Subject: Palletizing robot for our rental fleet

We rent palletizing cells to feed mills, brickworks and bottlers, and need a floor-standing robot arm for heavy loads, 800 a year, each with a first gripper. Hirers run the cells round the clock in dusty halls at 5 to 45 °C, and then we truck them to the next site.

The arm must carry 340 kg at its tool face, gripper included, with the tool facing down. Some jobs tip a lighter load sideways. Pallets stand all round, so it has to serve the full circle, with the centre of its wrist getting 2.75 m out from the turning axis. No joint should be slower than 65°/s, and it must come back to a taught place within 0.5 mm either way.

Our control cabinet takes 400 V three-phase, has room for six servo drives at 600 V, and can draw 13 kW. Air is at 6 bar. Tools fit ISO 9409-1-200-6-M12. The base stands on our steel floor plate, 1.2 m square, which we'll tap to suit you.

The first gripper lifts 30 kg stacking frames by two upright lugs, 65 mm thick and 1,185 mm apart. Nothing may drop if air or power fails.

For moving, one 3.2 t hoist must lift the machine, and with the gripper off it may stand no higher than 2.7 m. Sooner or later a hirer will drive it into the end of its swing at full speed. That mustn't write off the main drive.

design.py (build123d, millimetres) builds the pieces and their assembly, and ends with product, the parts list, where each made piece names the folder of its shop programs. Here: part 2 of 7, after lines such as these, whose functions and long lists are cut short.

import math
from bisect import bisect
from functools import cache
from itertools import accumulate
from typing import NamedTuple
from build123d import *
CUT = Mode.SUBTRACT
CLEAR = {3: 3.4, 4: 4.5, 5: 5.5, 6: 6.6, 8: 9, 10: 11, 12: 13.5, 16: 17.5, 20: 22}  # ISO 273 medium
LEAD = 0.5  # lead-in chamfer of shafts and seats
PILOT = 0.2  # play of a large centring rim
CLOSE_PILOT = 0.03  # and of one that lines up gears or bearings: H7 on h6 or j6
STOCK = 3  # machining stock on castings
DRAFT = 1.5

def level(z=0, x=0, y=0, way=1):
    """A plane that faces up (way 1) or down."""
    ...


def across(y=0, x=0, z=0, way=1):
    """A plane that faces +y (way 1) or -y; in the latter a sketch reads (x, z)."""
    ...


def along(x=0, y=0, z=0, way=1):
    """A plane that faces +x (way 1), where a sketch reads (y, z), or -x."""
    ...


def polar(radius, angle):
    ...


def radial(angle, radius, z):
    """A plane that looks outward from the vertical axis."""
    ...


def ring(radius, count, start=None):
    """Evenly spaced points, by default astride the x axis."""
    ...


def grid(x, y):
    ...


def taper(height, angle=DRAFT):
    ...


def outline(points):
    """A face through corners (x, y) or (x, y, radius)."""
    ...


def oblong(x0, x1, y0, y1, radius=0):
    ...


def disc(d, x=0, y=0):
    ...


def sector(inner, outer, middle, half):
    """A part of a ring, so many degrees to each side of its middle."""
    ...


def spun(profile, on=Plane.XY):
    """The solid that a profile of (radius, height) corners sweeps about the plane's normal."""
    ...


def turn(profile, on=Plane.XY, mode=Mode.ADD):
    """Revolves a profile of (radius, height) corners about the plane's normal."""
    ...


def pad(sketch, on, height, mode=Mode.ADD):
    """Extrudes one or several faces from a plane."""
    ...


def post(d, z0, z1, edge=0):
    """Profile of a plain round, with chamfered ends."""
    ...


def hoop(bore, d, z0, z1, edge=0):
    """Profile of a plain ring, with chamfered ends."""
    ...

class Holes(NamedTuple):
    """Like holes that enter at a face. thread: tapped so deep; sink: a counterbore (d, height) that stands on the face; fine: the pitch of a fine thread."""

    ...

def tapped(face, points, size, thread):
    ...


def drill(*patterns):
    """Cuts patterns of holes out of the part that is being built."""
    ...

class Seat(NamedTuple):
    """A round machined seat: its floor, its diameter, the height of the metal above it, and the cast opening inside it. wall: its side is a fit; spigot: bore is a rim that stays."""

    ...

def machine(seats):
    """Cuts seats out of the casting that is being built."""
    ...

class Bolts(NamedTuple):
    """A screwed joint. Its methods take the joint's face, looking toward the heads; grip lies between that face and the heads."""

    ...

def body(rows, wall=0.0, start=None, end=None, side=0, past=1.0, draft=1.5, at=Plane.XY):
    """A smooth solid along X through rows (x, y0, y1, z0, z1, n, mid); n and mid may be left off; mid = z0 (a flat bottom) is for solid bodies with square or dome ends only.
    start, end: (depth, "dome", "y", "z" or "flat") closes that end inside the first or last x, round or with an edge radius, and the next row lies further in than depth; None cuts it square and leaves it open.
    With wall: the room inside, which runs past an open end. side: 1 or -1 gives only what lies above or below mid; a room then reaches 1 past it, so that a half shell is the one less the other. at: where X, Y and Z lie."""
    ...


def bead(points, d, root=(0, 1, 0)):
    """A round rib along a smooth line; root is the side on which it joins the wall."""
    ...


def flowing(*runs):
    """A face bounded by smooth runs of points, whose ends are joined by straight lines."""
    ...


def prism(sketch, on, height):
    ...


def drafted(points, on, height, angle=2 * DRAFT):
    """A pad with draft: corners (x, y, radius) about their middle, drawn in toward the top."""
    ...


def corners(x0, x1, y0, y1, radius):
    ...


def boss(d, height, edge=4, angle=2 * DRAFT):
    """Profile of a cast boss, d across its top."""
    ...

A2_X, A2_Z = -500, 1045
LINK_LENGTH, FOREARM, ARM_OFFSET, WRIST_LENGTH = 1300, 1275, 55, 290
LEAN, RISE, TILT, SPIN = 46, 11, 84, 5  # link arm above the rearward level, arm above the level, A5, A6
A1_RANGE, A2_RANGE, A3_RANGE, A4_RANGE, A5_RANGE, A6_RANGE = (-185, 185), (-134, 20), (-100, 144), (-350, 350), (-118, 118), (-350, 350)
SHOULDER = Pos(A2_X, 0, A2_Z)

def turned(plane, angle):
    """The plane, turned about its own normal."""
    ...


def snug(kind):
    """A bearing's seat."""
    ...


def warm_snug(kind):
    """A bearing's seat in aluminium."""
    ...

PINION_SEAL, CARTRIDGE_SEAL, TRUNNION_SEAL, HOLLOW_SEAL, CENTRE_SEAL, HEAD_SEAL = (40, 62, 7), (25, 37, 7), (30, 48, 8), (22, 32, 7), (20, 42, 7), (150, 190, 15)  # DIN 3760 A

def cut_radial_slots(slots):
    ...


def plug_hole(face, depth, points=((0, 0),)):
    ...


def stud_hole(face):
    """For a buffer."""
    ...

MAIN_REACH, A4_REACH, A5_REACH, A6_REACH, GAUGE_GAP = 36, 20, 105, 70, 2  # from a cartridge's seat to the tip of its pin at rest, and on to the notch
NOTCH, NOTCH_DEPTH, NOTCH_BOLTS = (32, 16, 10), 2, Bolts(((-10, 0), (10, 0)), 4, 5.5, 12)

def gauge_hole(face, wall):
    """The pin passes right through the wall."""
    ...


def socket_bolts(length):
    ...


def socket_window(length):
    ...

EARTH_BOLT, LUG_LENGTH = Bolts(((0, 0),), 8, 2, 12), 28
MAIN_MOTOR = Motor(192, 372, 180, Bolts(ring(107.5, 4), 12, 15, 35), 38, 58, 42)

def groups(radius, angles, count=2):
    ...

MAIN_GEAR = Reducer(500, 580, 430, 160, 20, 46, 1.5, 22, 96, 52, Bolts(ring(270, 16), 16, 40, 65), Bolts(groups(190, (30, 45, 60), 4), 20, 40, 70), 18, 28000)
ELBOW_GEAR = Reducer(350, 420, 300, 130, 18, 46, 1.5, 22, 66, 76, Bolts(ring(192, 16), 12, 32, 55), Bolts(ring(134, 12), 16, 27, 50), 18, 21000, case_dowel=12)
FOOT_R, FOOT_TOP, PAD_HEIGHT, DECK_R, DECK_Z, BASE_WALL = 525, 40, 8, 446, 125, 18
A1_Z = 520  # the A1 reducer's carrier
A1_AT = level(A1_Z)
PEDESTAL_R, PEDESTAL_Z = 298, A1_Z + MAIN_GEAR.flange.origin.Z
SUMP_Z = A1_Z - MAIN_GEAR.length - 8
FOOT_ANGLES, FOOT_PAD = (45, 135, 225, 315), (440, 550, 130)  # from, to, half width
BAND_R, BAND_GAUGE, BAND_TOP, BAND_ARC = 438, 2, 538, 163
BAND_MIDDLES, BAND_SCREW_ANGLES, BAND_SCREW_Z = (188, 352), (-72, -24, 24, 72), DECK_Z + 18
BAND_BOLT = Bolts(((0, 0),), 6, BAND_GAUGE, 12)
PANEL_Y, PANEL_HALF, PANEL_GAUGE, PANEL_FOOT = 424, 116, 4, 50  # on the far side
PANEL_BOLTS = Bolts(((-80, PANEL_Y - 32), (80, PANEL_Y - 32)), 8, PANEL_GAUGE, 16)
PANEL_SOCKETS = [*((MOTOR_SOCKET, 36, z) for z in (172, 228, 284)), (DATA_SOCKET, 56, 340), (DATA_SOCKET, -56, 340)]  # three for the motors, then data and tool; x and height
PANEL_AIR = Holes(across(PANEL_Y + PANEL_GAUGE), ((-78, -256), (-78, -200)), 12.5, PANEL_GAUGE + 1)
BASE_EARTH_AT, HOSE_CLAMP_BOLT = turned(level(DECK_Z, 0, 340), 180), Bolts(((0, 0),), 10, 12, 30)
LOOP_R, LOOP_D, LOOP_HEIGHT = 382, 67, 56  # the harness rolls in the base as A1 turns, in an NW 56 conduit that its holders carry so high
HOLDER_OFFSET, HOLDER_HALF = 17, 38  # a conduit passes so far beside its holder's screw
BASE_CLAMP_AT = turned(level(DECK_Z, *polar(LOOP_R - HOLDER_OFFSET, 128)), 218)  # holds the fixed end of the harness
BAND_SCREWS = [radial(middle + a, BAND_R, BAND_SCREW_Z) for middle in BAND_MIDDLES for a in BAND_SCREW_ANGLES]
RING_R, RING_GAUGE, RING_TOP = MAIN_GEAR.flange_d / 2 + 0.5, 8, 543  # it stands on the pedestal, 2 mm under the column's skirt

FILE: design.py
DOG_R, DOG_HEIGHT, DOG_HALF, LUG_HALF, STOP_ANGLE = 335, 80, 5, 6, 90
DOG_Z, DOG_TRAVEL = (PEDESTAL_Z + RING_TOP - DOG_HEIGHT) / 2, A1_RANGE[1] + 2 - 180 + DOG_HALF + LUG_HALF
CRUSH_R, CRUSH_Z, CRUSH_D, CRUSH_BORE, CRUSH_LENGTH, CRUSH_BOLT = 316, 481, 32, 24, 120, Bolts(((0, 0),), 10, 6, 25)
HORN_R, HORN_TOP, HORN_LENGTH = (301, 339), 499, 70
CRUSH_ANGLE = DOG_TRAVEL + DOG_HALF + math.degrees(math.atan2(CRUSH_LENGTH, 2 * CRUSH_R - CRUSH_D))  # of a tube's middle
HORN_FACES = [Plane(Rot(0, 0, STOP_ANGLE + side * CRUSH_ANGLE) * Pos(CRUSH_R, side * CRUSH_LENGTH / 2, CRUSH_Z) * Rot(side * (90 - DRAFT), 0, 0)) for side in (1, -1)]
BASE_SEATS = {
    "rim": Seat(level(PEDESTAL_Z), 2 * PEDESTAL_R + 4, bore=MAIN_GEAR.d - 2 * STOCK),
    "pilot": Seat(level(PEDESTAL_Z - 15), MAIN_GEAR.d + CLOSE_PILOT, 15, MAIN_GEAR.d - 2 * STOCK, True),
}
BASE_HOLES = {
    "drains": Holes(level(DECK_Z), ring(345, 6, 0), 8, BASE_WALL + 2),
    "anchors": Holes(level(FOOT_TOP), groups(522, (34, 56), 4), 25, FOOT_TOP + STOCK + 1),  # M24 floor bolts
    "reducer": MAIN_GEAR.case.tapped(level(PEDESTAL_Z)),
    "panel": PANEL_BOLTS.tapped(level(DECK_Z)),
    "earth": EARTH_BOLT.tapped(BASE_EARTH_AT),
    "hose clamp": HOSE_CLAMP_BOLT.tapped(BASE_CLAMP_AT),
    "oil": plug_hole(radial(90, PEDESTAL_R + 2, SUMP_Z + 15), 58),
    **{f"horn {k}": CRUSH_BOLT.tapped(face) for k, face in enumerate(HORN_FACES)},
    **{f"band {k}": BAND_BOLT.tapped(face) for k, face in enumerate(BAND_SCREWS)},
}


@cache
def base_casting():
    top, inside = PEDESTAL_Z + STOCK, MAIN_GEAR.d / 2 - STOCK
    with BuildPart() as base:
        turn([(0, SUMP_Z), (inside + 7, SUMP_Z, 10), (inside + 7, top - 20), (inside, top - 14), (inside, top), (PEDESTAL_R, top), (PEDESTAL_R + 7, DECK_Z, 16), (DECK_R, DECK_Z, 4), (FOOT_R - 28, FOOT_TOP - 4, 10),
              (FOOT_R - 1, FOOT_TOP - 6, 6), (FOOT_R, PAD_HEIGHT), (460, PAD_HEIGHT), (460, 60, 10), (DECK_R - 12, DECK_Z - BASE_WALL, 10), (PEDESTAL_R + 5, DECK_Z - BASE_WALL, 8), (PEDESTAL_R + 5, 20), (PEDESTAL_R - 15, 20),
              (PEDESTAL_R - 18, SUMP_Z - 20, 14), (0, SUMP_Z - 20)], turned(level(), 20))
        for angle in FOOT_ANGLES:
            add(drafted(corners(*FOOT_PAD[:2], -FOOT_PAD[2], FOOT_PAD[2], 30), turned(level(-STOCK), angle), FOOT_TOP + STOCK))
            pad(outline([(PEDESTAL_R - 5, 24), (470, 24), (470, 60), (DECK_R - 8, DECK_Z - 8), (PEDESTAL_R - 5, DECK_Z - 8)]), Plane(Rot(0, 0, angle) * across(8, way=-1).location), 16)
            pad(oblong(50, 98, -100, 100, 15), radial(angle + 45, 400, 0), 140, CUT)  # windows
        for face in BAND_SCREWS:
            lug = outline([(BAND_R - 28, DECK_Z - 4), (BAND_R, DECK_Z - 4), (BAND_R - 0.45, DECK_Z + 34), (BAND_R - 26, DECK_Z + 34)])
            stump = drafted(corners(BAND_R - 40, BAND_R + 10, -18, 18, 4), Plane(level(DECK_Z - 6).origin, x_dir=face.z_dir, z_dir=(0, 0, 1)), 44)
            add(Solid.revolve(Plane.XZ * lug, 360, Axis.Z) & stump)
        height = HORN_TOP - DECK_Z + 4
        horns = spun([(PEDESTAL_R - 2, DECK_Z - 4), (HORN_R[1] + taper(height, 1.1), DECK_Z - 4), (HORN_R[1], HORN_TOP), (HORN_R[0] + 1, HORN_TOP), (HORN_R[0], PEDESTAL_Z - 2), (PEDESTAL_R - 2, PEDESTAL_Z - 2)])
        for side in (1, -1):
            start = CRUSH_LENGTH / 2 - taper(CRUSH_Z - DECK_Z + 4)
            flank = outline([(side * start, DECK_Z - 4), (side * (start + taper(height + 1)), HORN_TOP + 1), (side * (start + HORN_LENGTH), HORN_TOP + 1), (side * (start + HORN_LENGTH + taper(height + 1)), DECK_Z - 4)])
            add(horns & prism(flank, Plane(Rot(0, 0, STOP_ANGLE + side * CRUSH_ANGLE) * along().location), BAND_R))
    return base.part


@cache
def make_base_frame():
    with BuildPart() as base:
        add(base_casting())
        turn(post(3 * FOOT_R, -2 * STOCK, 0), mode=CUT)
        machine(BASE_SEATS)
        drill(*BASE_HOLES.values())
    return base.part


@cache
def make_base_band():
    with BuildPart() as band:
        revolve(Rot(0, 0, -BAND_ARC / 2) * (Plane.XZ * oblong(BAND_R, BAND_R + BAND_GAUGE, DECK_Z, BAND_TOP)), Axis.Z, BAND_ARC)
        drill(*(BAND_BOLT.clear(radial(a, BAND_R, BAND_SCREW_Z)) for a in BAND_SCREW_ANGLES))
    return band.part


def bent(line, gauge, radius):
    """Section of a bent sheet: line is one of its faces, and the metal lies to its left. A corner may have a radius of its own."""
    spots, radii = [Vector(*p[:2]) for p in line], [p[2] if len(p) > 2 else radius for p in line]
    ways = [(b - a).normalized() for a, b in zip(spots, spots[1:])]
    lefts = [Vector(-w.Y, w.X) for w in ways]
    turns = [0, *(a.cross(b).Z for a, b in zip(ways, ways[1:])), 0]
    other = [p + (a + b) * (gauge / (1 + a.dot(b))) for p, a, b in zip(spots, lefts[:1] + lefts, lefts + lefts[-1:])]
    side = lambda points, sign: [(p.X, p.Y, t and r + gauge * (sign * t > 0)) for p, t, r in zip(points, turns, radii)]
    return outline(side(spots, 1) + side(other, -1)[::-1])


PANEL_LINE = [(PANEL_Y - PANEL_FOOT, DECK_Z), (PANEL_Y + PANEL_GAUGE, DECK_Z), (PANEL_Y + PANEL_GAUGE, BAND_TOP)]
PANEL_FACES = [across(PANEL_Y + PANEL_GAUGE, x, z) for _, x, z in PANEL_SOCKETS]
PANEL_HOLES = [socket_bolts(length).tapped(face) for (length, *_), face in zip(PANEL_SOCKETS, PANEL_FACES)]


@cache
def make_connector_panel():
    with BuildPart() as panel:
        pad(bent(PANEL_LINE, PANEL_GAUGE, PANEL_GAUGE), along(-PANEL_HALF), 2 * PANEL_HALF)
        for (length, *_), face in zip(PANEL_SOCKETS, PANEL_FACES):
            pad(socket_window(length), face, -PANEL_GAUGE, CUT)
        drill(PANEL_BOLTS.clear(level(DECK_Z)), PANEL_AIR, *PANEL_HOLES)
    return panel.part


# Two of the reducer's screws hold the plate for the notch of A1
NOTCH_PLATE_Z, NOTCH_PLATE_GAUGE, NOTCH_PLATE, NOTCH_PLATE_SINK, A1_GAUGE_R = A1_Z - MAIN_GEAR.gap, 20, (252, 286, 90, 16), 6, 270
NOTCH_PLATE_BOLTS = MAIN_GEAR.case._replace(points=MAIN_GEAR.case.points[3:5], grip=MAIN_GEAR.case.grip + NOTCH_PLATE_GAUGE - NOTCH_PLATE_SINK, length=80)
A1_CASE_BOLTS = MAIN_GEAR.case._replace(points=MAIN_GEAR.case.points[:3] + MAIN_GEAR.case.points[5:])
A1_NOTCH_AT = level(NOTCH_PLATE_Z + NOTCH_PLATE_GAUGE, 0, A1_GAUGE_R)
NOTCH_PLATE_HOLES = [NOTCH_PLATE_BOLTS.clear(level(PEDESTAL_Z), NOTCH_PLATE_SINK)._replace(depth=NOTCH_PLATE_GAUGE - NOTCH_PLATE_SINK + 1), NOTCH_BOLTS.tapped(A1_NOTCH_AT)]


@cache
def make_notch_plate():
    with BuildPart() as plate:
        pad(sector(*NOTCH_PLATE), level(NOTCH_PLATE_Z), NOTCH_PLATE_GAUGE)
        drill(*NOTCH_PLATE_HOLES)
    return plate.part


@cache
def make_stop_ring():
    with BuildPart() as band:
        turn(hoop(2 * RING_R, 2 * (RING_R + RING_GAUGE), PEDESTAL_Z, RING_TOP))
    return band.part


@cache
def make_stop_dog():
    with BuildPart() as dog:
        pad(sector(RING_R + RING_GAUGE, DOG_R, STOP_ANGLE, DOG_HALF), level(DOG_Z), DOG_HEIGHT)
    return dog.part


@cache
def make_crush_tube():
    """z = 0 lies on the horn."""
    with BuildPart() as tube:
        turn(hoop(CLEAR[CRUSH_BOLT.size], CRUSH_D, 0, CRUSH_LENGTH, LEAD))
        turn(post(CRUSH_BORE, CRUSH_BOLT.grip, CRUSH_LENGTH), mode=CUT)
    return tube.part


# ---------------------------------------------------------------- rotating column
SKIRT_R, SKIRT_Z, FLOOR_Z, COLUMN_WALL = 450, 545, 568, 16
SIDE_R, SIDE_CENTRE, BELT_STEP = 1500, (-20, 1180), 22  # the near wall is an arc in plan; its upper belt stands proud
FAR_Y, REAR_X, TAIL_X, TAIL_Y, TUB_CORNER, RIM_BEAD = 238, 478, 588, 140, 120, 32
BARREL_R, RECESS_Y, MOTOR_HOLE_R = 305, -90, 178
A2_Y, A2_MOTOR_Y, A1_MOTOR_Z = 272, -20, 600  # carrier's face and motor flanges
A2_AT, A2_MOTOR_AT, A1_MOTOR_AT = across(A2_Y, A2_X, A2_Z), turned(across(A2_MOTOR_Y, A2_X, A2_Z, -1), -90), turned(level(A1_MOTOR_Z), -90)
A2_SEAT_Y, DIAPHRAGM_Y = A2_Y + MAIN_GEAR.flange.origin.Z, (88, 108)
RIM = [(-300, 1262), (-255, 1190), (-190, 1106), (-85, 1028), (60, 968), (210, 947), (340, 944)]
SWELL = [(-260, 1130), (-175, 1050), (-70, 978), (75, 924), (220, 905), (340, 906), (425, 902)]
RIB = [(-245, 1110), (-232, 1004), (-189, 908), (-72, 834), (97, 803), (286, 811), (440, 834), (492, 872), (497, 925)]
LOW_RIB = [(-400, 800), (-385, 745), (-310, 712), (-120, 715), (80, 738), (290, 762)]
SHORT_RIB = [(-120, 672), (120, 700), (360, 735)]  # its front end
WEBS = [(-400, -180, 862, 884), (-550, -360, 708, 726)]  # level ties from the barrel to the ribs: their ends in x, and their faces in z
RIB_SCREW_AT, RIB_BOLT = across(-302, 283, 812, -1), Bolts(((0, 0),), 6, 0, 10)  # it closes a thread for a hose clip
BARREL_PAD_AT = level(A2_Z + BARREL_R + 8, A2_X, -165)
CHEEK = [(480, 952), (532, 868), (566, 775), (578, 660), (578, SKIRT_Z + 12)]
PIVOT, PIVOT_R, PIN_SEAT_Y, PIN_D, PIN_DEPTH = (430, 855), 85, 343, 50, 30
PIVOT_NOSE_Y, PIVOT_NOSE_D, PIVOT_NOSE_SHIFT = 320, 134, (11, -2)  # the boss steps back where the cylinder's barrel swings over it
PIN_BOLT = Bolts(((0, 0),), 20, 86, 120)  # through cap and pin, into the floor of the pin's bore
BRIDGE_DECK = [(300, -268), (420, -238, 110), (498, -130, 260), (516, 60, 300), (490, 170, 40), (430, 244, 30), (130, 244), (130, 208), (396, 170, 130), (386, -100, 200), (345, -185, 60), (335, -240)]  # ties the pivot to both walls
BRIDGE_DECK_Z, BRIDGE_DECK_EDGE, BARREL_BLEND = (930, 963), 8, 70
SIDE_CAP_AT, SIDE_CAP_BOLT = across(-277, 440, 902, -1), Bolts(((0, 0),), 8, 4, 20)
A2_STOP_R, A2_STOP_ANGLE, STOP_HALF, STOP_Y = 348, -45, 26, 283
A2_BUFFERS = [Plane(SHOULDER * Rot(0, -A2_STOP_ANGLE, 0) * level(way * STOP_HALF, A2_STOP_R, STOP_Y, way).location * Rot(-2 * DRAFT * way, 0, 0)) for way in (1, -1)]
A2_LUG_ANGLES = (A2_STOP_ANGLE - LEAN + 14, A2_STOP_ANGLE - 180 - A2_RANGE[1] - 14)  # on the link arm
A2_NOTCH_Y, A2_ZERO = 263, 60  # the face of its lugs, and its angle above the rearward level when A2 is mastered
A2_GAUGE_Y = A2_NOTCH_Y - NOTCH[2] - GAUGE_GAP - MAIN_REACH
A1_GAUGE_AT, A2_GAUGE_AT = level(FLOOR_Z, 0, A1_GAUGE_R), Plane(SHOULDER * Rot(0, -A2_ZERO - A2_LUG_ANGLES[0], 0) * across(A2_GAUGE_Y, A2_STOP_R, way=-1).location)
A1_LUG, LUG_Z = (HORN_R[0] + 1, DOG_R, STOP_ANGLE + 180, LUG_HALF), HORN_TOP + 3
COLUMN_CLAMP_AT = turned(level(SKIRT_Z, *polar(LOOP_R + HOLDER_OFFSET, 37), -1), -127)  # holds the moving end of the harness
RETAINER_D, RETAINER_BORE, RETAINER_BOLTS = 100, 61, Bolts(ring(43, 4), 5, 3, 12)  # behind the pinion bearings of A2 and A3
A2_RETAINER_AT = across(DIAPHRAGM_Y[1], A2_X, A2_Z)
COVER_GAUGE, COVER_TOP, COVER_FOOT, COVER_LUG = 2, along(REAR_X, z=850), along(583, 35, 605), (26, 24)  # the lower screws go into two lugs on the floor, so wide and deep
COVER_BOLTS = Bolts(((-70, 0), (70, 0)), 6, COVER_GAUGE, 12)
BOX_AT, BOX, BOX_WALL, BOX_BOLTS, BOX_LID_BOLTS = along(REAR_X, 8, 706), (190, 128, 50), 3, Bolts(grid(101, 30), 5, 4, 12), Bolts(grid(88, 57), 4, 4, 12)
BOARD_SIZE, BOARD_BOLTS, BOARD_BOSS, GLAND_HEIGHT = (160, 100), Bolts(grid(74, 44) + ((0, 44), (0, -44)), 3, 1.6, 6), 10, 36
BOARD_HOLES = tapped(level(BOARD_BOSS), BOARD_BOLTS.points, 3, 7)
BOARD_PLUGS = [(66 - 22 * k, -33) for k in range(7)]  # A1 to A6, then the cabinet
BRACKET_AT, BRACKET_BOLTS, BRACKET_PAD = along(380, -50, 944, -1), Bolts(((-20, 0), (20, 0)), 8, 3, 16), (-54, 46, -14, 14, 4)
# A crane lifts the robot by three swivel eye bolts (EN 1677-1, grade 8) in the column: on the deck, on the barrel's pad and on a lug behind the far wall.
# Transport pose: tool off, A1 0, A2 -130, A3 130, A5 90 degrees. From a spreader bar across the arm the far chain hangs straight, and the near two within 25 degrees of upright
NEAR_EYE, FAR_EYE, SPOT_DEPTH, PLUG_STUD, PLUG_HEAD = 20, 24, 2, 10, 34  # their threads go right through from a spot face, and plugs close them in use
DECK_EYE_AT, BARREL_EYE_AT = level(BRIDGE_DECK_Z[1] - SPOT_DEPTH, 372, -196), BARREL_PAD_AT.offset(-SPOT_DEPTH)
LIFT_LUG_REACH, LIFT_LUG_NOSE, LIFT_LUG_HALF, LIFT_LUG_GAUGE = 35, 31, (44, 25), (46, 40)  # from the thread to wall and tip; half width and thickness at root and tip
LIFT_LUG_BLENDS, LIFT_LUG_TAPER = (14, 8), 7  # into the wall, below and above
LUG_EYE_AT = level(968, -24, FAR_Y + LIFT_LUG_REACH)  # abreast of the centre of mass
A1_FILLER_AT, COLUMN_EARTH_AT = radial(0, 135, 586), turned(level(FLOOR_Z, 300, -110), 90)
A2_OIL_AT = across(160, A2_X, A2_Z, -1).location  # the drain slants up to the bottom of the reducer's pocket
A2_FILLER_AT, A2_DRAIN_AT = Plane(A2_OIL_AT * radial(135, BARREL_R, 0).location), Plane(A2_OIL_AT * Pos(*polar(MAIN_GEAR.d / 2 + 5, -105)) * radial(-135, 66, 0).location)
WAY_D, FLOOR_WAY, SIDE_WAY = 90, level(FLOOR_Z, 365, 60), across(FAR_Y, -60, 680)  # the harness's ways
BOARD_WAY, BOARD_WAY_SIZE = along(REAR_X, BOX_AT.origin.Y, 602.5), (180, 35, 16)
MAIN_LAND, ELBOW_LAND = 160, 115  # where the faces on the carriers begin


def side_y(x, inset=0):
    return SIDE_CENTRE[1] - math.sqrt((SIDE_R - inset) ** 2 - (x - SIDE_CENTRE[0]) ** 2)


def on_side(points, inset):
    return [(x, side_y(x, inset), z) for x, z in points]


def inside_side(inset):
    """All that lies within the near wall's arc."""
    return prism(disc(2 * (SIDE_R - inset), *SIDE_CENTRE) & oblong(-900, 700, -500, 500), level(400), 1100)


def side_view(sketch, y0=-400, y1=400):
    return prism(sketch, across(y1, way=-1), y1 - y0)


def tub_plan(near, inset):
    """The tub seen from above, with round rear corners."""
    rear, far, start = REAR_X - inset, FAR_Y - inset, REAR_X - inset - TUB_CORNER
    side = [Vector(x, side_y(x, near)) for x in (-800, -200, start)]
    corner = Vector(rear, side[2].Y + 1.25 * TUB_CORNER)
    edges = [Edge.make_three_point_arc(*side), Edge.make_spline([side[2], corner], [Vector(1, 0.25), Vector(0, 1)]), Edge.make_line(corner, (rear, far - TUB_CORNER)),
             Edge.make_three_point_arc((rear, far - TUB_CORNER), Vector(start, far - TUB_CORNER) + Vector(*polar(TUB_CORNER, 45)), (start, far)), Edge.make_line((start, far), (-800, far)), Edge.make_line((-800, far), side[0])]
    return prism(Face(Wire(edges)), level(400), 1100)


def tub_room(inset=0):
    """The hollow of the column; with an inset it reaches so far into the walls."""
    wall = COLUMN_WALL - inset
    low = tub_plan(BELT_STEP + wall, wall) & side_view(outline([(-395 - inset, FLOOR_Z - inset, 10), (600, FLOOR_Z - inset), (600, 1400), (-620 - inset, 1400), (-620 - inset, 800)]))
    high = tub_plan(wall, wall + 0.5) & side_view(flowing([(x + 10, z + 24) for x, z in RIB[1:7]], [(600, 860)], [(600, 1400)], [(-222, 1400)]), -400, -100)
    return low.fuse(high)


def lifting_lug():
    """It stands out of the far wall, under the rim, and narrows downward, where the lower accumulator swings past"""
    root, tip, (blend, cove), (wide, narrow), (thick, thin) = -LIFT_LUG_REACH - 1, LIFT_LUG_NOSE, LIFT_LUG_BLENDS, LIFT_LUG_HALF, LIFT_LUG_GAUGE
    back, half, foot, top = root - COLUMN_WALL / 2, wide + blend, -thick - blend, SPOT_DEPTH + taper(tip - root)

    def plan(z):
        less = taper(top + blend - z, LIFT_LUG_TAPER)
        flank = [(half, back, 0), (half, root, 0), (wide - less, root, blend), (narrow - less * narrow / tip, tip - less, tip - less)]
        return (Pos(0, 0, z) * outline(flank + [(-x, y, r) for x, y, r in flank[::-1]])).outer_wire()

    side = outline([(back, top + cove), (root, top + cove), (root, top, cove), (tip, SPOT_DEPTH), (tip, -thin), (root, -thick, blend), (root, foot), (back, foot)])
    return LUG_EYE_AT.location * (Solid.make_loft([plan(top + blend), plan(foot)], True) & prism(side, along(-half), 2 * half))


def lifting_thread(face, size, wall, spot):
    """Tapped through the wall, from a spot face of that diameter for the eye's collar."""
    return tapped(face, [(0, 0)], size, wall + 2)._replace(sink=(spot, 2 * SPOT_DEPTH))

@cache
def column_casting():
    mid, top = COLUMN_WALL / 2, RIM[-1][1]
    corner = [(420, side_y(420, mid) + 14, top), (REAR_X - mid - 3, -165, top), (REAR_X - mid, -90, top), (REAR_X - mid, 0, top), (REAR_X - mid - 1, 110, top), (434, 194, top)]
    rim = [*on_side(RIM, mid), *corner, *((x, FAR_Y - mid, z) for x, z in RIM[:0:-1])]
    flank = flowing(RIM, [(600, top)], [(600, SKIRT_Z + 8)], [(-400, SKIRT_Z + 8)], [(-660, 810)], [(-600, 1200)])
    cheek = side_view(flowing(CHEEK, [(300, SKIRT_Z + 12)], [(300, top - 10)]), -400, -150)
    belt = side_view(flowing(RIM, [(470, top)], RIB[::-1]), -400, -100)
    a2 = across(0, A2_X, A2_Z)
    with BuildPart() as column:
        add(tub_plan(BELT_STEP, 0) & side_view(flank))
        add((cheek & inside_side(BELT_STEP - 4)) - inside_side(BELT_STEP + 18))
        add((belt & inside_side(0)) - inside_side(BELT_STEP + 8))
        add(bead(on_side(SWELL, 36), 100))
        add(tub_room(), mode=CUT)
        add(bead(rim, RIM_BEAD, (0, 0, -1)))
        add(bead(on_side(RIB, 4), 30))
        add(bead(on_side(LOW_RIB, BELT_STEP + 2), 34))
        add(bead(on_side(SHORT_RIB, BELT_STEP + 4), 26))
        add(bead(on_side(CHEEK, BELT_STEP + 6), 28))
        for span, inset in zip(WEBS, (2, 10)):
            add((side_view(oblong(*span), -400, -200) & inside_side(inset)) - inside_side(BELT_STEP + 4))
        # skirt, the hub on the A1 reducer and the A1 motor's pad
        turn([(93, A1_Z + STOCK), (MAIN_LAND - 3, A1_Z + STOCK, 4), (MAIN_LAND, A1_Z - STOCK), (MAIN_GEAR.hub / 2 - STOCK, A1_Z - STOCK), (MAIN_GEAR.hub / 2 - STOCK, A1_Z - 8 - STOCK),
              (242, A1_Z - 8 - STOCK), (246, SKIRT_Z, 10), (SKIRT_R, SKIRT_Z, 4), (SKIRT_R, FLOOR_Z, 8), (136, FLOOR_Z, 6),
              (133, A1_MOTOR_Z + STOCK), (MAIN_MOTOR.pilot / 2 - STOCK, A1_MOTOR_Z + STOCK), (MAIN_MOTOR.pilot / 2 - STOCK, A1_MOTOR_Z - 10), (93, A1_MOTOR_Z - 14)])
        pad(outline([(200, side_y(200, 40)), (TAIL_X - 6, side_y(TAIL_X, 34)), (TAIL_X - 6, TAIL_Y, 10), (400, TAIL_Y), (350, FAR_Y - 2), (200, FAR_Y - 2)]) - disc(600), level(SKIRT_Z), FLOOR_Z - SKIRT_Z)
        turn(post(186, A1_Z, A1_MOTOR_Z - 14), mode=CUT)
        pad(sector(*A1_LUG), level(LUG_Z), SKIRT_Z + 1 - LUG_Z)
        for y, _ in COVER_BOLTS.points:
            pad(oblong(y - COVER_LUG[0] / 2, y + COVER_LUG[0] / 2, FLOOR_Z - 6 - COVER_FOOT.origin.Z, COVER_LUG[0] / 2, 4), COVER_FOOT, -COVER_LUG[1])
        # shoulder barrel, with the A2 motor's recess and the reducer's pocket
        add(spun([(0, -400), (BARREL_R - taper(400, 1), -400), (BARREL_R, 0), (BARREL_R - taper(A2_SEAT_Y, 1), A2_SEAT_Y + STOCK), (0, A2_SEAT_Y + STOCK)], a2) & inside_side(-3))
        root, face = BARREL_R - 5, FAR_Y - COLUMN_WALL + 1
        blend = [(root - 8, face - BARREL_BLEND - 10), (root, face - BARREL_BLEND - 10), (root, face, BARREL_BLEND), (root + BARREL_BLEND + 10, face), (root + BARREL_BLEND + 10, face + 8), (root - 8, face + 8)]
        add(spun(blend, a2) & side_view(flowing(RIM, [(600, top)], [(600, SKIRT_Z)], [(A2_X, SKIRT_Z + 150)], [(A2_X, 1200)])))  # the far wall flows into the barrel
        add(drafted(corners(-150, 60, -26, 26, 15), Plane(SHOULDER * Rot(0, 48, 0) * Plane((0, 140, BARREL_R - 12), x_dir=(0, 1, 0), z_dir=(0, 0, 1)).location), 26, 20))
        turn([(0, -420), (BARREL_R - 20, -420), (BARREL_R - 30, RECESS_Y, 16), (MOTOR_HOLE_R, RECESS_Y, 6), (MOTOR_HOLE_R, RECESS_Y + 18, 6), (BARREL_R - 22, RECESS_Y + 18, 12), (BARREL_R - 22, DIAPHRAGM_Y[0], 14),
              (130, DIAPHRAGM_Y[0], 8), (128, A2_MOTOR_Y - STOCK), (MAIN_MOTOR.pilot / 2 - STOCK, A2_MOTOR_Y - STOCK), (MAIN_MOTOR.pilot / 2 - STOCK, DIAPHRAGM_Y[0], 10), (0, DIAPHRAGM_Y[0])], a2, CUT)
        turn([(0, DIAPHRAGM_Y[1]), (MAIN_GEAR.d / 2 + 5, DIAPHRAGM_Y[1], 3), (MAIN_GEAR.d / 2 + 5, A2_SEAT_Y - 20), (MAIN_GEAR.d / 2 - STOCK, A2_SEAT_Y - 13), (MAIN_GEAR.d / 2 - STOCK, A2_SEAT_Y + STOCK),
              (BARREL_R - 8, A2_SEAT_Y + STOCK), (BARREL_R - 4, 300), (0, 300)], a2, CUT)
        turn([(0, 0), (45, 0), (47, 40), (0, 40)], across(A2_SEAT_Y + STOCK, RIM[1][0], RIM[1][1] + 6), CUT)  # ends the far rim bluntly
        turn(post(RETAINER_D + 12, -1, STOCK), A2_RETAINER_AT)
        turn(post(56, DIAPHRAGM_Y[0] - 1, DIAPHRAGM_Y[1] + STOCK + 1), a2, CUT)
        for face, d, height in ((A2_FILLER_AT, 30, 10), (A2_DRAIN_AT, 30, 16), (A2_GAUGE_AT, 54, 10), (BARREL_PAD_AT, 50, 16), (RIB_SCREW_AT, 14, 14)):
            turn(boss(d, height, 2), face.offset(-height))
        turn([(0, 0), (26, 0), (28, 50), (0, 50)], A2_GAUGE_AT, CUT)
        pad(oblong(-205, -145, 1030, 1085, 25), along(-260), 90, CUT)  # A2 motor's leads
        # counterbalance pivot, stop block, side boss and cable ways
        turn(boss(2 * PIVOT_R - 10, PIVOT_NOSE_Y - 134, 6, 1), across(134, *PIVOT))
        turn(boss(PIVOT_NOSE_D, PIN_SEAT_Y + STOCK - PIVOT_NOSE_Y + 10, 2, DRAFT), across(PIVOT_NOSE_Y - 10, PIVOT[0] + PIVOT_NOSE_SHIFT[0], PIVOT[1] + PIVOT_NOSE_SHIFT[1]))
        deck = prism(outline(BRIDGE_DECK), level(BRIDGE_DECK_Z[0]), BRIDGE_DECK_Z[1] - BRIDGE_DECK_Z[0])
        add(deck.fillet(BRIDGE_DECK_EDGE, deck.faces().sort_by(Axis.Z)[-1].edges()))
        add(lifting_lug())
        pad(oblong(*BRACKET_PAD), BRACKET_AT, -24)
        turn([(0, 156), (48, 156, 20), (46, 268, 16), (0, 268)], across(0, *PIVOT), CUT)
        pad(oblong(PIVOT[0] - 120, PIVOT[0] - 20, PIVOT[1] - 30, PIVOT[1] + 30, 14), across(216, way=-1), 52, CUT)
        half = STOP_HALF + taper(STOP_Y - FAR_Y + 8, 2 * DRAFT)
        add(drafted(corners(A2_STOP_R - 28, A2_STOP_R + 30, -half, half, 5), Plane(SHOULDER * Rot(0, -A2_STOP_ANGLE, 0) * across(FAR_Y - 8).location), 76))
        turn(boss(100, 69, 5), SIDE_CAP_AT.offset(-69))
        length, width, radius = BOARD_WAY_SIZE
        for sketch, face in ((disc(WAY_D), FLOOR_WAY), (oblong(-length / 2, length / 2, -width / 2, width / 2, radius), BOARD_WAY), (disc(WAY_D), SIDE_WAY)):
            pad(sketch, face.offset(6), -36, CUT)
    return column.part


COLUMN_SEATS = {
    "A1 rim": Seat(level(A1_Z - 8, way=-1), 520, bore=MAIN_GEAR.hub - 2 * STOCK),
    "A1 face": Seat(level(A1_Z, way=-1), MAIN_GEAR.hub - 2 * STOCK, bore=2 * MAIN_LAND - 4),
    "A1 pilot": Seat(level(A1_Z, way=-1), MAIN_GEAR.hub + CLOSE_PILOT, 8, MAIN_GEAR.hub - 2 * STOCK - 2, True),
    "A1 motor pad": Seat(A1_MOTOR_AT, 270, bore=174),
    "A1 motor pilot": Seat(level(A1_MOTOR_Z + STOCK + 1, way=-1), MAIN_MOTOR.pilot + CLOSE_PILOT, STOCK + 14, 174, True),  # bored through from below, in line with the reducer's pilot
    "A2 face": Seat(across(A2_SEAT_Y, A2_X, A2_Z), MAIN_GEAR.flange_d + 10, bore=MAIN_GEAR.d - 2 * STOCK),
    "A2 pilot": Seat(across(A2_SEAT_Y - 18, A2_X, A2_Z), MAIN_GEAR.d + CLOSE_PILOT, 18, MAIN_GEAR.d - 2 * STOCK, True),
    "retainer": Seat(A2_RETAINER_AT, RETAINER_D + 16, bore=56),
    "pinion bearing": Seat(across(DIAPHRAGM_Y[1] - 15, A2_X, A2_Z), snug("6008"), 15, 56, True),
    "pivot face": Seat(across(PIN_SEAT_Y, *PIVOT), 2 * PIVOT_R + 10),
    "pivot bore": Seat(across(PIN_SEAT_Y - PIN_DEPTH, *PIVOT), PIN_D, PIN_DEPTH, 0, True),
    "A2 motor pad": Seat(A2_MOTOR_AT, 270, bore=174),
    "A2 motor pilot": Seat(A2_MOTOR_AT.offset(-6), MAIN_MOTOR.pilot + CLOSE_PILOT, 6, 174, True),
}
COLUMN_HOLES = {
    "skirt": Holes(level(FLOOR_Z), groups(405, (62, 76, 104, 118)), 8, FLOOR_Z - SKIRT_Z + 2),  # these hold it on the machine, and later take hose brackets
    "A1 bolts": MAIN_GEAR.output.clear(A1_AT, 14),
    "A1 motor": MAIN_MOTOR.bolts.tapped(A1_MOTOR_AT),
    "A2 reducer": MAIN_GEAR.case.tapped(across(A2_SEAT_Y, A2_X, A2_Z)),
    "A2 motor": MAIN_MOTOR.bolts.tapped(A2_MOTOR_AT),
    "retainer": RETAINER_BOLTS.tapped(A2_RETAINER_AT),
    "A2 filler": plug_hole(A2_FILLER_AT, 52),
    "pivot": PIN_BOLT.tapped(COLUMN_SEATS["pivot bore"].face),
    "A2 drain": plug_hole(A2_DRAIN_AT, 69),
    "hose clamp": HOSE_CLAMP_BOLT.tapped(COLUMN_CLAMP_AT),
    "A1 oil": plug_hole(A1_FILLER_AT, 50),
    "earth": EARTH_BOLT.tapped(COLUMN_EARTH_AT),
    "side cap": SIDE_CAP_BOLT.tapped(SIDE_CAP_AT),
    "cover": COVER_BOLTS.tapped(COVER_TOP),
    "cover foot": COVER_BOLTS.tapped(COVER_FOOT),
    "rib": RIB_BOLT.tapped(RIB_SCREW_AT),
    "box": BOX_BOLTS.tapped(BOX_AT),
    "bracket": BRACKET_BOLTS.tapped(BRACKET_AT),
    "A1 gauge": gauge_hole(A1_GAUGE_AT, FLOOR_Z - SKIRT_Z),
    "A2 gauge": gauge_hole(A2_GAUGE_AT, FAR_Y - A2_GAUGE_Y),
    **{f"buffer {k}": stud_hole(face) for k, face in enumerate(A2_BUFFERS)},
}
LIFTING_THREADS = [lifting_thread(DECK_EYE_AT, NEAR_EYE, DECK_EYE_AT.origin.Z - BRIDGE_DECK_Z[0], 44), lifting_thread(BARREL_EYE_AT, NEAR_EYE, 34, 52), lifting_thread(LUG_EYE_AT, FAR_EYE, LIFT_LUG_GAUGE[0], 52)]


@cache
def make_rotating_column():
    with BuildPart() as column:
        add(column_casting())
        machine(COLUMN_SEATS)
        drill(*COLUMN_HOLES.values(), *LIFTING_THREADS)
    return column.part


@cache
def make_bearing_retainer():
    """It holds the outer ring while the pinion is pressed through the inner one."""
    with BuildPart() as retainer:
        pad(disc(RETAINER_D) - disc(RETAINER_BORE), level(), RETAINER_BOLTS.grip)
        drill(RETAINER_BOLTS.clear(level()))
    return retainer.part


# ---------------------------------------------------------------- link arm
LINK_FACE, LINK_PARTING, LINK_WALL, HUB_R, HUB_Y, HEAD_R = 310, 335, 12, 320, (266, 337), 212
LINK_ROWS = [(x, -half, half, LINK_FACE, out, (3, 7), LINK_PARTING) for x, half, out in
             [(20, 225, 352), (90, 258, 408), (180, 266, 460), (290, 254, 484), (600, 216, 484), (880, 192, 468), (1100, 194, 452), (1290, HEAD_R, 442), (LINK_LENGTH + HEAD_R, HEAD_R, 442)]]
LINK_ENDS = dict(end=(HEAD_R, "z"), at=across())
A3_Y, ELBOW_RIM_Y, HUB_RECESS_R, HEAD_RECESS_R = 295, 448, 222, 154
CRANK_R, CRANK_ANGLE = 262, -100  # counterbalance pin
CRANK = polar(CRANK_R, CRANK_ANGLE)
LINK_PORTS, PORT_Y, PORT_D = (480, 960), (484, 467), 110  # cable ports on the far side
LINK_EARTH_AT = turned(across(482, 600), 180)
A3_STOP_R, A3_PIN_D, A3_PIN_HEIGHT, A3_PIN_FOOT = 248, 46, 52, (42, 11, 12)  # the stop pin; radius, height and blend of its foot
A3_PIN_AT = across(LINK_FACE + 4, LINK_LENGTH - A3_STOP_R, way=-1)
A3_PIN_WALL, A3_PIN_PAD = 2 * LINK_WALL, (-90, 120, -110, 110, 30)  # behind it the wall is thicker, as far as the elbow's ring
HUB_COVER_AT, HUB_COVER_BOLTS = across(HUB_Y[1] - STOCK), Bolts(ring(35, 3), 6, 3, 12)
ELBOW_COVER_AT, ELBOW_COVER_BOLTS = across(ELBOW_RIM_Y, LINK_LENGTH), Bolts(ring(165, 6), 6, 3, 12)
A3_GAUGE_R, A3_GAUGE_ANGLE, A3_GAUGE_Y = 302, -95, 236  # on the arm, from A3
A3_NOTCH_Y = A3_GAUGE_Y + MAIN_REACH + GAUGE_GAP + NOTCH[2]
LINK_NOTCHES = [Plane(across(y, x, way=-1).location * Rot(0, 0, angle) * Pos(r, 0, 0) * Rot(0, 0, 90))
                for x, y, r, angle in ((0, A2_NOTCH_Y, A2_STOP_R, A2_LUG_ANGLES[0]), (LINK_LENGTH, A3_NOTCH_Y, A3_GAUGE_R, A3_GAUGE_ANGLE - 90))]


@cache
def link_room(wall=LINK_WALL):
    return body(LINK_ROWS[1:], wall, start=(30, "flat"), **LINK_ENDS)


@cache
def link_casting():
    skin, elbow = body(LINK_ROWS, **LINK_ENDS), across(0, LINK_LENGTH)
    keep = [spun(post(2 * (HUB_RECESS_R + LINK_WALL + 6), 0, 600), across()), spun(post(2 * HUB_R + 20, 0, HUB_Y[1]), across()), spun(post(2 * HEAD_RECESS_R + 44, 0, 600), elbow), Solid.make_box(300, 600, 600, Plane((LINK_LENGTH - 20, 0, -300))),
            drafted(corners(*A3_PIN_PAD), across(LINK_FACE, A3_PIN_AT.origin.X), A3_PIN_WALL, 45)]
    with BuildPart() as link:
        add(skin)
        turn([(0, A2_Y + STOCK), (MAIN_LAND - 3, A2_Y + STOCK, 4), (MAIN_LAND, A2_Y - STOCK), (MAIN_GEAR.hub / 2 - STOCK, A2_Y - STOCK), (MAIN_GEAR.hub / 2 - STOCK, HUB_Y[0] - 2), (242, HUB_Y[0] - 2), (245, 308, 8), (295, 308, 8),
              (298, HUB_Y[0] - 8), (HUB_R - 2, HUB_Y[0] - 8, 4), (HUB_R, LINK_PARTING), (HUB_R - 1, HUB_Y[1]), (0, HUB_Y[1])], across())
        turn([(0, A3_Y + STOCK), (ELBOW_LAND - 3, A3_Y + STOCK, 4), (ELBOW_LAND, A3_Y - STOCK), (ELBOW_GEAR.hub / 2 - STOCK, A3_Y - STOCK), (ELBOW_GEAR.hub / 2 - STOCK, A3_Y - 7), (174, A3_Y - 7), (180, LINK_PARTING),
              (176, ELBOW_RIM_Y + STOCK), (0, ELBOW_RIM_Y + STOCK)], elbow)
        turn(boss(82, 16, 2), across(PIN_SEAT_Y + STOCK - 16, *CRANK))
        turn(boss(76, 63), across(LINK_PARTING, *CRANK, -1))
        for z in (70, -70):  # ribs beside the hub
            add(drafted(corners(300, 425, z - 20, z + 20, 14), across(LINK_FACE + 4, way=-1), 34, 10))
        for angle in A2_LUG_ANGLES:
            add(drafted(corners(HUB_R - 12, A2_STOP_R + 22, -22, 22, 6), turned(across(LINK_PARTING, way=-1), angle), LINK_PARTING - A2_NOTCH_Y))
        foot, rise, blend = A3_PIN_FOOT
        turn([(0, 0), (foot, 0), (A3_PIN_D / 2 + taper(A3_PIN_HEIGHT - rise, 2 * DRAFT), rise, blend), (A3_PIN_D / 2, A3_PIN_HEIGHT, 4), (0, A3_PIN_HEIGHT)], A3_PIN_AT)
        turn(boss(50, 10), across(LINK_FACE + 4, 550, way=-1))
        turn(boss(44, LINK_FACE + 4 - A3_NOTCH_Y, 3), LINK_NOTCHES[1].offset(A3_NOTCH_Y - LINK_FACE - 4))
        add(link_room().cut(*keep), mode=CUT)
        turn([(0, HUB_COVER_AT.origin.Y + STOCK), (50, HUB_COVER_AT.origin.Y + STOCK), (54, A2_Y + 30, 8), (150, A2_Y + 30, 6), (165, A2_Y + MAIN_GEAR.output.grip + STOCK), (HUB_RECESS_R, A2_Y + MAIN_GEAR.output.grip + STOCK, 3),
              (HUB_RECESS_R + 5, 520), (0, 520)], across(), CUT)
        turn([(0, A3_Y + ELBOW_GEAR.output.grip + STOCK), (HEAD_RECESS_R - 3, A3_Y + ELBOW_GEAR.output.grip + STOCK, 3), (HEAD_RECESS_R + 1, 520), (0, 520)], elbow, CUT)
        pad([disc(PORT_D, x) for x in LINK_PORTS], across(400), 120, CUT)
    return link.part


LINK_SEATS = {
    "A2 face": Seat(across(A2_Y, way=-1), MAIN_GEAR.hub - 2 * STOCK, bore=2 * MAIN_LAND - 4),
    "A2 pilot": Seat(across(A2_Y, way=-1), MAIN_GEAR.hub + CLOSE_PILOT, 8, MAIN_GEAR.hub - 2 * STOCK - 2, True),
    "A3 face": Seat(across(A3_Y, LINK_LENGTH, way=-1), ELBOW_GEAR.hub - 2 * STOCK, bore=2 * ELBOW_LAND - 4),
    "A3 pilot": Seat(across(A3_Y, LINK_LENGTH, way=-1), ELBOW_GEAR.hub + CLOSE_PILOT, 7, ELBOW_GEAR.hub - 2 * STOCK - 2, True),
    "hub cover": Seat(HUB_COVER_AT, 110),
    "elbow cover": Seat(ELBOW_COVER_AT, 364, bore=2 * HEAD_RECESS_R - 4),
    "earth": Seat(LINK_EARTH_AT, 60, 4),
    "crank face": Seat(across(PIN_SEAT_Y, *CRANK), 90),
    "crank bore": Seat(across(PIN_SEAT_Y - PIN_DEPTH, *CRANK), PIN_D, PIN_DEPTH, 0, True),
}
LINK_HOLES = {
    "A2 pins": Holes(across(A2_Y + MAIN_GEAR.output.grip + STOCK), ring(190, 4, 0), 8, 50),  # these hold it on the machine
    "A3 pins": Holes(across(A3_Y + ELBOW_GEAR.output.grip + STOCK, LINK_LENGTH), ring(134, 4, 0), 8, 36),
    "A2 pin heads": Holes(across(A2_Y - STOCK, way=-1), ring(190, 4, 0), 13, 10, point=118),
    "A3 pin heads": Holes(across(A3_Y - STOCK, LINK_LENGTH, way=-1), ring(134, 4, 0), 13, 10, point=118),
    "A2 bolts": MAIN_GEAR.output.clear(across(A2_Y), 6, 4),
    "A3 bolts": ELBOW_GEAR.output.clear(across(A3_Y, LINK_LENGTH), 6, 4),
    "hub cover": HUB_COVER_BOLTS.tapped(HUB_COVER_AT),
    "elbow cover": ELBOW_COVER_BOLTS.tapped(ELBOW_COVER_AT),
    "dress": tapped(across(LINK_FACE - 6, 550, way=-1), [(0, 0)], 16, 22),
    "crank": PIN_BOLT.tapped(LINK_SEATS["crank bore"].face),
    **{f"notch {k}": NOTCH_BOLTS.tapped(face) for k, face in enumerate(LINK_NOTCHES)},
    "earth": EARTH_BOLT.tapped(LINK_EARTH_AT),
}


@cache
def make_link_arm():
    with BuildPart() as link:
        add(link_casting())
        machine(LINK_SEATS)
        drill(*LINK_HOLES.values())
    return link.part


# ---------------------------------------------------------------- arm housing and counterweight
NOSE_X, NOSE_R, BACK_X, ARM_WALL, ARM_SIDE = -408, 171, 300, 13, 148
ARM_ROWS = [(x, -high, high, -wide, wide, n, 0) for x, high, wide, n in [(NOSE_X + 10, 160, 158, 2), (-340, 162, 156, 2.1), (-240, 172, 153, 2.5), (-130, 192, 150, 3), (0, 222, ARM_SIDE, 3.6), (130, 242, ARM_SIDE, 4.4), (BACK_X + STOCK, 251, ARM_SIDE, 5)]]
A3_MOTOR_Y, A3_MOTOR_WALL = -115, 20
A3_AT, A3_MOTOR_AT = across(A3_Y, z=-ARM_OFFSET), turned(across(A3_MOTOR_Y, z=-ARM_OFFSET, way=-1), -22)
A3_SEAT_Y, A3_BOSS_R, A3_FLOOR_Y = A3_Y + ELBOW_GEAR.flange.origin.Z, 228, (128, 160)
SHAFT_OFFSET, MOTOR_PITCH, BULKHEAD_X = 72, 164, 246  # wrist shafts beside the axis, wrist motors above and below it
CARTRIDGE_D, CARTRIDGE_FLANGE, CARTRIDGE_BODY, CARTRIDGE_LIP = 70, 98, 78, 12
CARTRIDGE_BOLTS = Bolts(groups(42, (60, 120)), 6, 5.5, 16)
REAR_CARTRIDGES = [along(BULKHEAD_X, side * SHAFT_OFFSET) for side in (1, -1)]
NOSE_BOLTS, NOSE_SPIGOT = Bolts(ring(161, 16), 10, 18, 35), 270
PLATE_BOLTS = Bolts(grid(95, 220) + grid(133, 75), 10, 20, 40)
WEIGHT_PAD_Z, WEIGHT_PAD_X, WEIGHT_BOLTS = 256, 185, Bolts(((0, 62), (0, -62)), 16, 14, 40)
WEIGHT_PADS = [level(way * WEIGHT_PAD_Z, WEIGHT_PAD_X, way=way) for way in (1, -1)]
SHIM = 3  # under the lower pad; chosen to suit the cast counterweight
WEIGHT_SEATS = [WEIGHT_PADS[0], WEIGHT_PADS[1].offset(-SHIM)]
A3_LUG_ANGLES = A3_RANGE[1] - 180 + 18, 180 + A3_RANGE[0] - 18
A3_RIB_TOP = 295
A3_STOP_RIB = [(A3_BOSS_R - 2, 190), (262, 226, 10), (260, A3_RIB_TOP, 4), (A3_BOSS_R - 2, A3_RIB_TOP, 4)]  # radius and y: it backs both lugs, along the arc that the pin never enters
A3_BUFFERS = [Plane(Pos(0, 0, -ARM_OFFSET) * Rot(0, angle, 0) * level(way * 22, -A3_STOP_R, 274, way).location) for angle, way in zip(A3_LUG_ANGLES, (-1, 1))]
ARM_PADS = [level(212, -170), level(322, 92, 205)]  # for loads carried on the arm
STRAP_AT, STRAP_BOLTS = across(-ARM_SIDE - 4, 255, 52, -1), Bolts(((0, 42), (0, -42)), 6, 2, 12)
HOSE_CLAMP_AT, ARM_EARTH_AT = across(-150, -40, -200, -1), Plane(A3_MOTOR_AT.location * Pos(0, -114))
HAND_HOLE_AT, HAND_HOLE_D, HAND_HOLE_BOLTS = across(-158, -255, way=-1), 90, Bolts(ring(56, 4), 6, 3, 12)
A3_RETAINER_AT, A3_GAUGE_AT = across(A3_FLOOR_Y[1], z=-ARM_OFFSET), Plane(across(A3_GAUGE_Y, z=-ARM_OFFSET, way=-1).location * Pos(*polar(A3_GAUGE_R, A3_GAUGE_ANGLE)))
GAUGE_EAR, GAUGE_EAR_WIDTH = [(-48, 96), (-30, -19, 10), (27, -19, 10), (150, 118)], 20  # round the cartridge


@cache
def arm_room(wall=ARM_WALL):
    return body(ARM_ROWS, wall, at=Plane.XZ, past=12)

@cache
def arm_casting():
    a3 = across(z=-ARM_OFFSET)
    window = oblong(-123, 123, -213, 213, 75)
    keep = [prism(oblong(-200, 200, -300, 300) - window, along(BACK_X - 26), 50), prism(oblong(-200, 200, -58, 58), along(BULKHEAD_X - 28), 28 + STOCK), spun(post(286, -200, A3_MOTOR_Y + A3_MOTOR_WALL), a3), spun(post(400, A3_FLOOR_Y[0], 200), a3),
            spun(hoop(NOSE_SPIGOT - 2 * STOCK, 400, -20, 28), along(NOSE_X)), *(prism(oblong(-36, 36, -100, 100, 20), face, -42) for face in WEIGHT_PADS)]
    with BuildPart() as arm:
        add(body(ARM_ROWS, at=Plane.XZ))
        turn([(0, -STOCK), (NOSE_R, -STOCK), (NOSE_R, 30, 5), (150, 52), (0, 52)], along(NOSE_X))
        turn([(0, 112), (A3_BOSS_R + 4, 112, 14), (A3_BOSS_R, 160), (A3_BOSS_R, A3_SEAT_Y + STOCK), (0, A3_SEAT_Y + STOCK)], a3)
        turn(boss(270, 70, 6), A3_MOTOR_AT.offset(STOCK - 70))
        for face in WEIGHT_SEATS:
            add(drafted(corners(-34, 34, -96, 96, 20), face.offset(-30), 30 + STOCK))
        turn(boss(136, 24, 2), HAND_HOLE_AT.offset(-24))
        turn(boss(80, 50, 6), ARM_PADS[0].offset(-50))
        add(drafted(corners(-35, 35, -24, 24, 20), ARM_PADS[1].offset(-200), 200, 1))
        turn(boss(44, 90), HOSE_CLAMP_AT.offset(-90))
        add(drafted(corners(-16, 16, -58, 58, 12), STRAP_AT.offset(-12), 12))
        for face in A3_BUFFERS:
            pad(outline([(-21, -96, 8), (50, -96), (50, -32), (24, -32), (24, 24, 3), (-21, 24, 3)]), Plane(face.origin, x_dir=face.x_dir, z_dir=(face.x_dir.cross(Vector(0, 1, 0)))), 42 * (1 if face.y_dir.Y < 0 else -1))
        revolve(Pos(a3.origin) * Rot(0, 180 + A3_LUG_ANGLES[0], 0) * outline(A3_STOP_RIB), Axis(a3.origin, a3.z_dir), A3_LUG_ANGLES[1] - A3_LUG_ANGLES[0])
        pad(outline(GAUGE_EAR) - disc(2 * A3_BOSS_R - 16, *polar(-A3_GAUGE_R, A3_GAUGE_ANGLE)), A3_GAUGE_AT, -GAUGE_EAR_WIDTH)
        add(arm_room().cut(*keep), mode=CUT)
        turn(post(NOSE_SPIGOT - 2 * STOCK, -STOCK, 30), along(NOSE_X), CUT)
        turn([(0, STOCK), (134, STOCK, 3), (137, 60), (0, 60)], A3_MOTOR_AT, CUT)
        turn(post(MAIN_MOTOR.pilot - 2 * STOCK, -30, STOCK), A3_MOTOR_AT, CUT)
        turn([(0, A3_FLOOR_Y[0] - 1), (28, A3_FLOOR_Y[0] - 1), (28, A3_FLOOR_Y[1] + STOCK), (56, A3_FLOOR_Y[1] + STOCK), (60, 145, 6), (A3_BOSS_R - 23, 145, 10), (A3_BOSS_R - 23, 192, 8), (ELBOW_GEAR.d / 2 + 4, 205, 4),
              (ELBOW_GEAR.d / 2 + 4, A3_SEAT_Y - 20), (ELBOW_GEAR.d / 2 - STOCK, A3_SEAT_Y - 13), (ELBOW_GEAR.d / 2 - STOCK, A3_SEAT_Y + STOCK), (0, A3_SEAT_Y + STOCK)], a3, CUT)
        pad([disc(CARTRIDGE_D - 2 * STOCK, side * SHAFT_OFFSET) for side in (1, -1)] + [disc(50)], along(BULKHEAD_X - 30), 40, CUT)
        pad(disc(HAND_HOLE_D), HAND_HOLE_AT, -58, CUT)
    return arm.part


ARM_SEATS = {
    "nose": Seat(along(NOSE_X, way=-1), 2 * NOSE_R + 10, bore=NOSE_SPIGOT - 2 * STOCK),
    "nose pilot": Seat(along(NOSE_X + 8, way=-1), NOSE_SPIGOT + PILOT, 8, NOSE_SPIGOT - 2 * STOCK, True),
    "A3 face": Seat(across(A3_SEAT_Y, z=-ARM_OFFSET), ELBOW_GEAR.flange_d + 10, bore=ELBOW_GEAR.d - 2 * STOCK),
    "A3 pilot": Seat(across(A3_SEAT_Y - 18, z=-ARM_OFFSET), ELBOW_GEAR.d + CLOSE_PILOT, 18, ELBOW_GEAR.d - 2 * STOCK, True),
    "retainer": Seat(A3_RETAINER_AT, RETAINER_D + 20, bore=56),
    "pinion bearing": Seat(across(A3_FLOOR_Y[1] - 15, z=-ARM_OFFSET), warm_snug("6008"), 15, 56, True),
    "pinion seal": Seat(across(A3_FLOOR_Y[1] - 22.5, z=-ARM_OFFSET), PINION_SEAL[1], 7.5, 56, True),
    "motor pad": Seat(A3_MOTOR_AT, 262, bore=MAIN_MOTOR.pilot - 2 * STOCK),
    "motor pilot": Seat(A3_MOTOR_AT.offset(-6), MAIN_MOTOR.pilot + CLOSE_PILOT, 6, MAIN_MOTOR.pilot - 2 * STOCK, True),
    **{f"cartridge face {k}": Seat(face, CARTRIDGE_FLANGE + 1, bore=CARTRIDGE_D - 2 * STOCK, wall=True) for k, face in enumerate(REAR_CARTRIDGES)},
    **{f"cartridge bore {k}": Seat(face.offset(-29), CARTRIDGE_D, 29, CARTRIDGE_D - 2 * STOCK, True) for k, face in enumerate(REAR_CARTRIDGES)},
}
ARM_HOLES = {
    "nose": NOSE_BOLTS.tapped(along(NOSE_X, way=-1)),
    "reducer": ELBOW_GEAR.case.tapped(across(A3_SEAT_Y, z=-ARM_OFFSET)),
    "motor": MAIN_MOTOR.bolts.tapped(A3_MOTOR_AT),
    "plate": PLATE_BOLTS.tapped(along(BACK_X)),
    "strap": STRAP_BOLTS.tapped(STRAP_AT),
    "hose clamp": HOSE_CLAMP_BOLT.tapped(HOSE_CLAMP_AT),
    "vents": plug_hole(across(A3_FLOOR_Y[0], z=-ARM_OFFSET, way=-1), 23, ring(74, 4)),  # these hold it on the machine
    "tie rods": Holes(along(BULKHEAD_X + STOCK), (*grid(24, 48), (108, 48), (108, -48)), 8, 34),  # and these on end
    "hand hole": HAND_HOLE_BOLTS.tapped(HAND_HOLE_AT),
    "retainer": RETAINER_BOLTS.tapped(A3_RETAINER_AT),
    "gauge": gauge_hole(A3_GAUGE_AT, GAUGE_EAR_WIDTH),
    "earth": EARTH_BOLT.tapped(ARM_EARTH_AT),
    "oil": plug_hole(level(-ARM_OFFSET - A3_BOSS_R, 0, 175, -1), 26),
    **{f"cartridge {k}": CARTRIDGE_BOLTS.tapped(face) for k, face in enumerate(REAR_CARTRIDGES)},
    **{f"weight {k}": WEIGHT_BOLTS.tapped(face) for k, face in enumerate(WEIGHT_SEATS)},
    **{f"pad {k}": tapped(face, [(0, 0)], 12, 20) for k, face in enumerate(ARM_PADS)},
    **{f"buffer {k}": stud_hole(face) for k, face in enumerate(A3_BUFFERS)},
}
ARM_SLOTS = ELBOW_GEAR.case_slots(across(A3_SEAT_Y, z=-ARM_OFFSET))


@cache
def make_arm_housing():
    with BuildPart() as arm:
        add(arm_casting())
        turn(post(800, 0, 10), along(BACK_X), CUT)
        for face in WEIGHT_SEATS:
            pad(oblong(-40, 40, -100, 100), face, 10, CUT)
        machine(ARM_SEATS)
        drill(*ARM_HOLES.values())
        cut_radial_slots(ARM_SLOTS)
    return arm.part


WEIGHT_ROWS = [(x, -high, high, -wide, wide, n, 0) for x, high, wide, n in [(100, 272, 172, 4.4), (250, 297, 186, 4.2), (420, 320, 198, 3.7), (560, 330, 203, 3.4), (700, 326, 200, 3.2)]]
WEIGHT_ROOM = [(x, -high, high, -wide, wide, n, 0) for x, high, wide, n in [(60, 259, 154, 5), (300, 262, 156, 5), (430, 282, 166, 4), (530, 286, 168, 3.6), (640, 286, 168, 3.6)]]
WEIGHT_BACK, WEIGHT_CROWN, WEIGHT_SAG = 686, 420, 76  # the domed back: its tip, its radius in plan and its fall to top and bottom
WEIGHT_NOTCH = [(118, 300), (112, 250), (135, 216), (240, 178), (340, 122), (402, 62), (424, 0)]
WEIGHT_EYE, WEIGHT_POCKET = level(328, 500), 36


def weight_back(inset=0):
    """What lies in front of the domed back."""
    r, x = WEIGHT_CROWN - inset, WEIGHT_BACK - WEIGHT_CROWN
    arc = Edge.make_three_point_arc((r - WEIGHT_SAG, 0, -345), (r, 0, 0), (r - WEIGHT_SAG, 0, 345))
    half = Face(Wire([arc, *Wire.make_polygon([arc @ 1, (0, 0, 345), (0, 0, -345), arc @ 0], close=False).edges()]))
    return Solid.revolve(Rot(0, 0, -90) * half, 180, Axis.Z).moved(Pos(x, 0, 0)).fuse(Solid.make_box(x, 700, 700, Plane((0, -350, -350))))
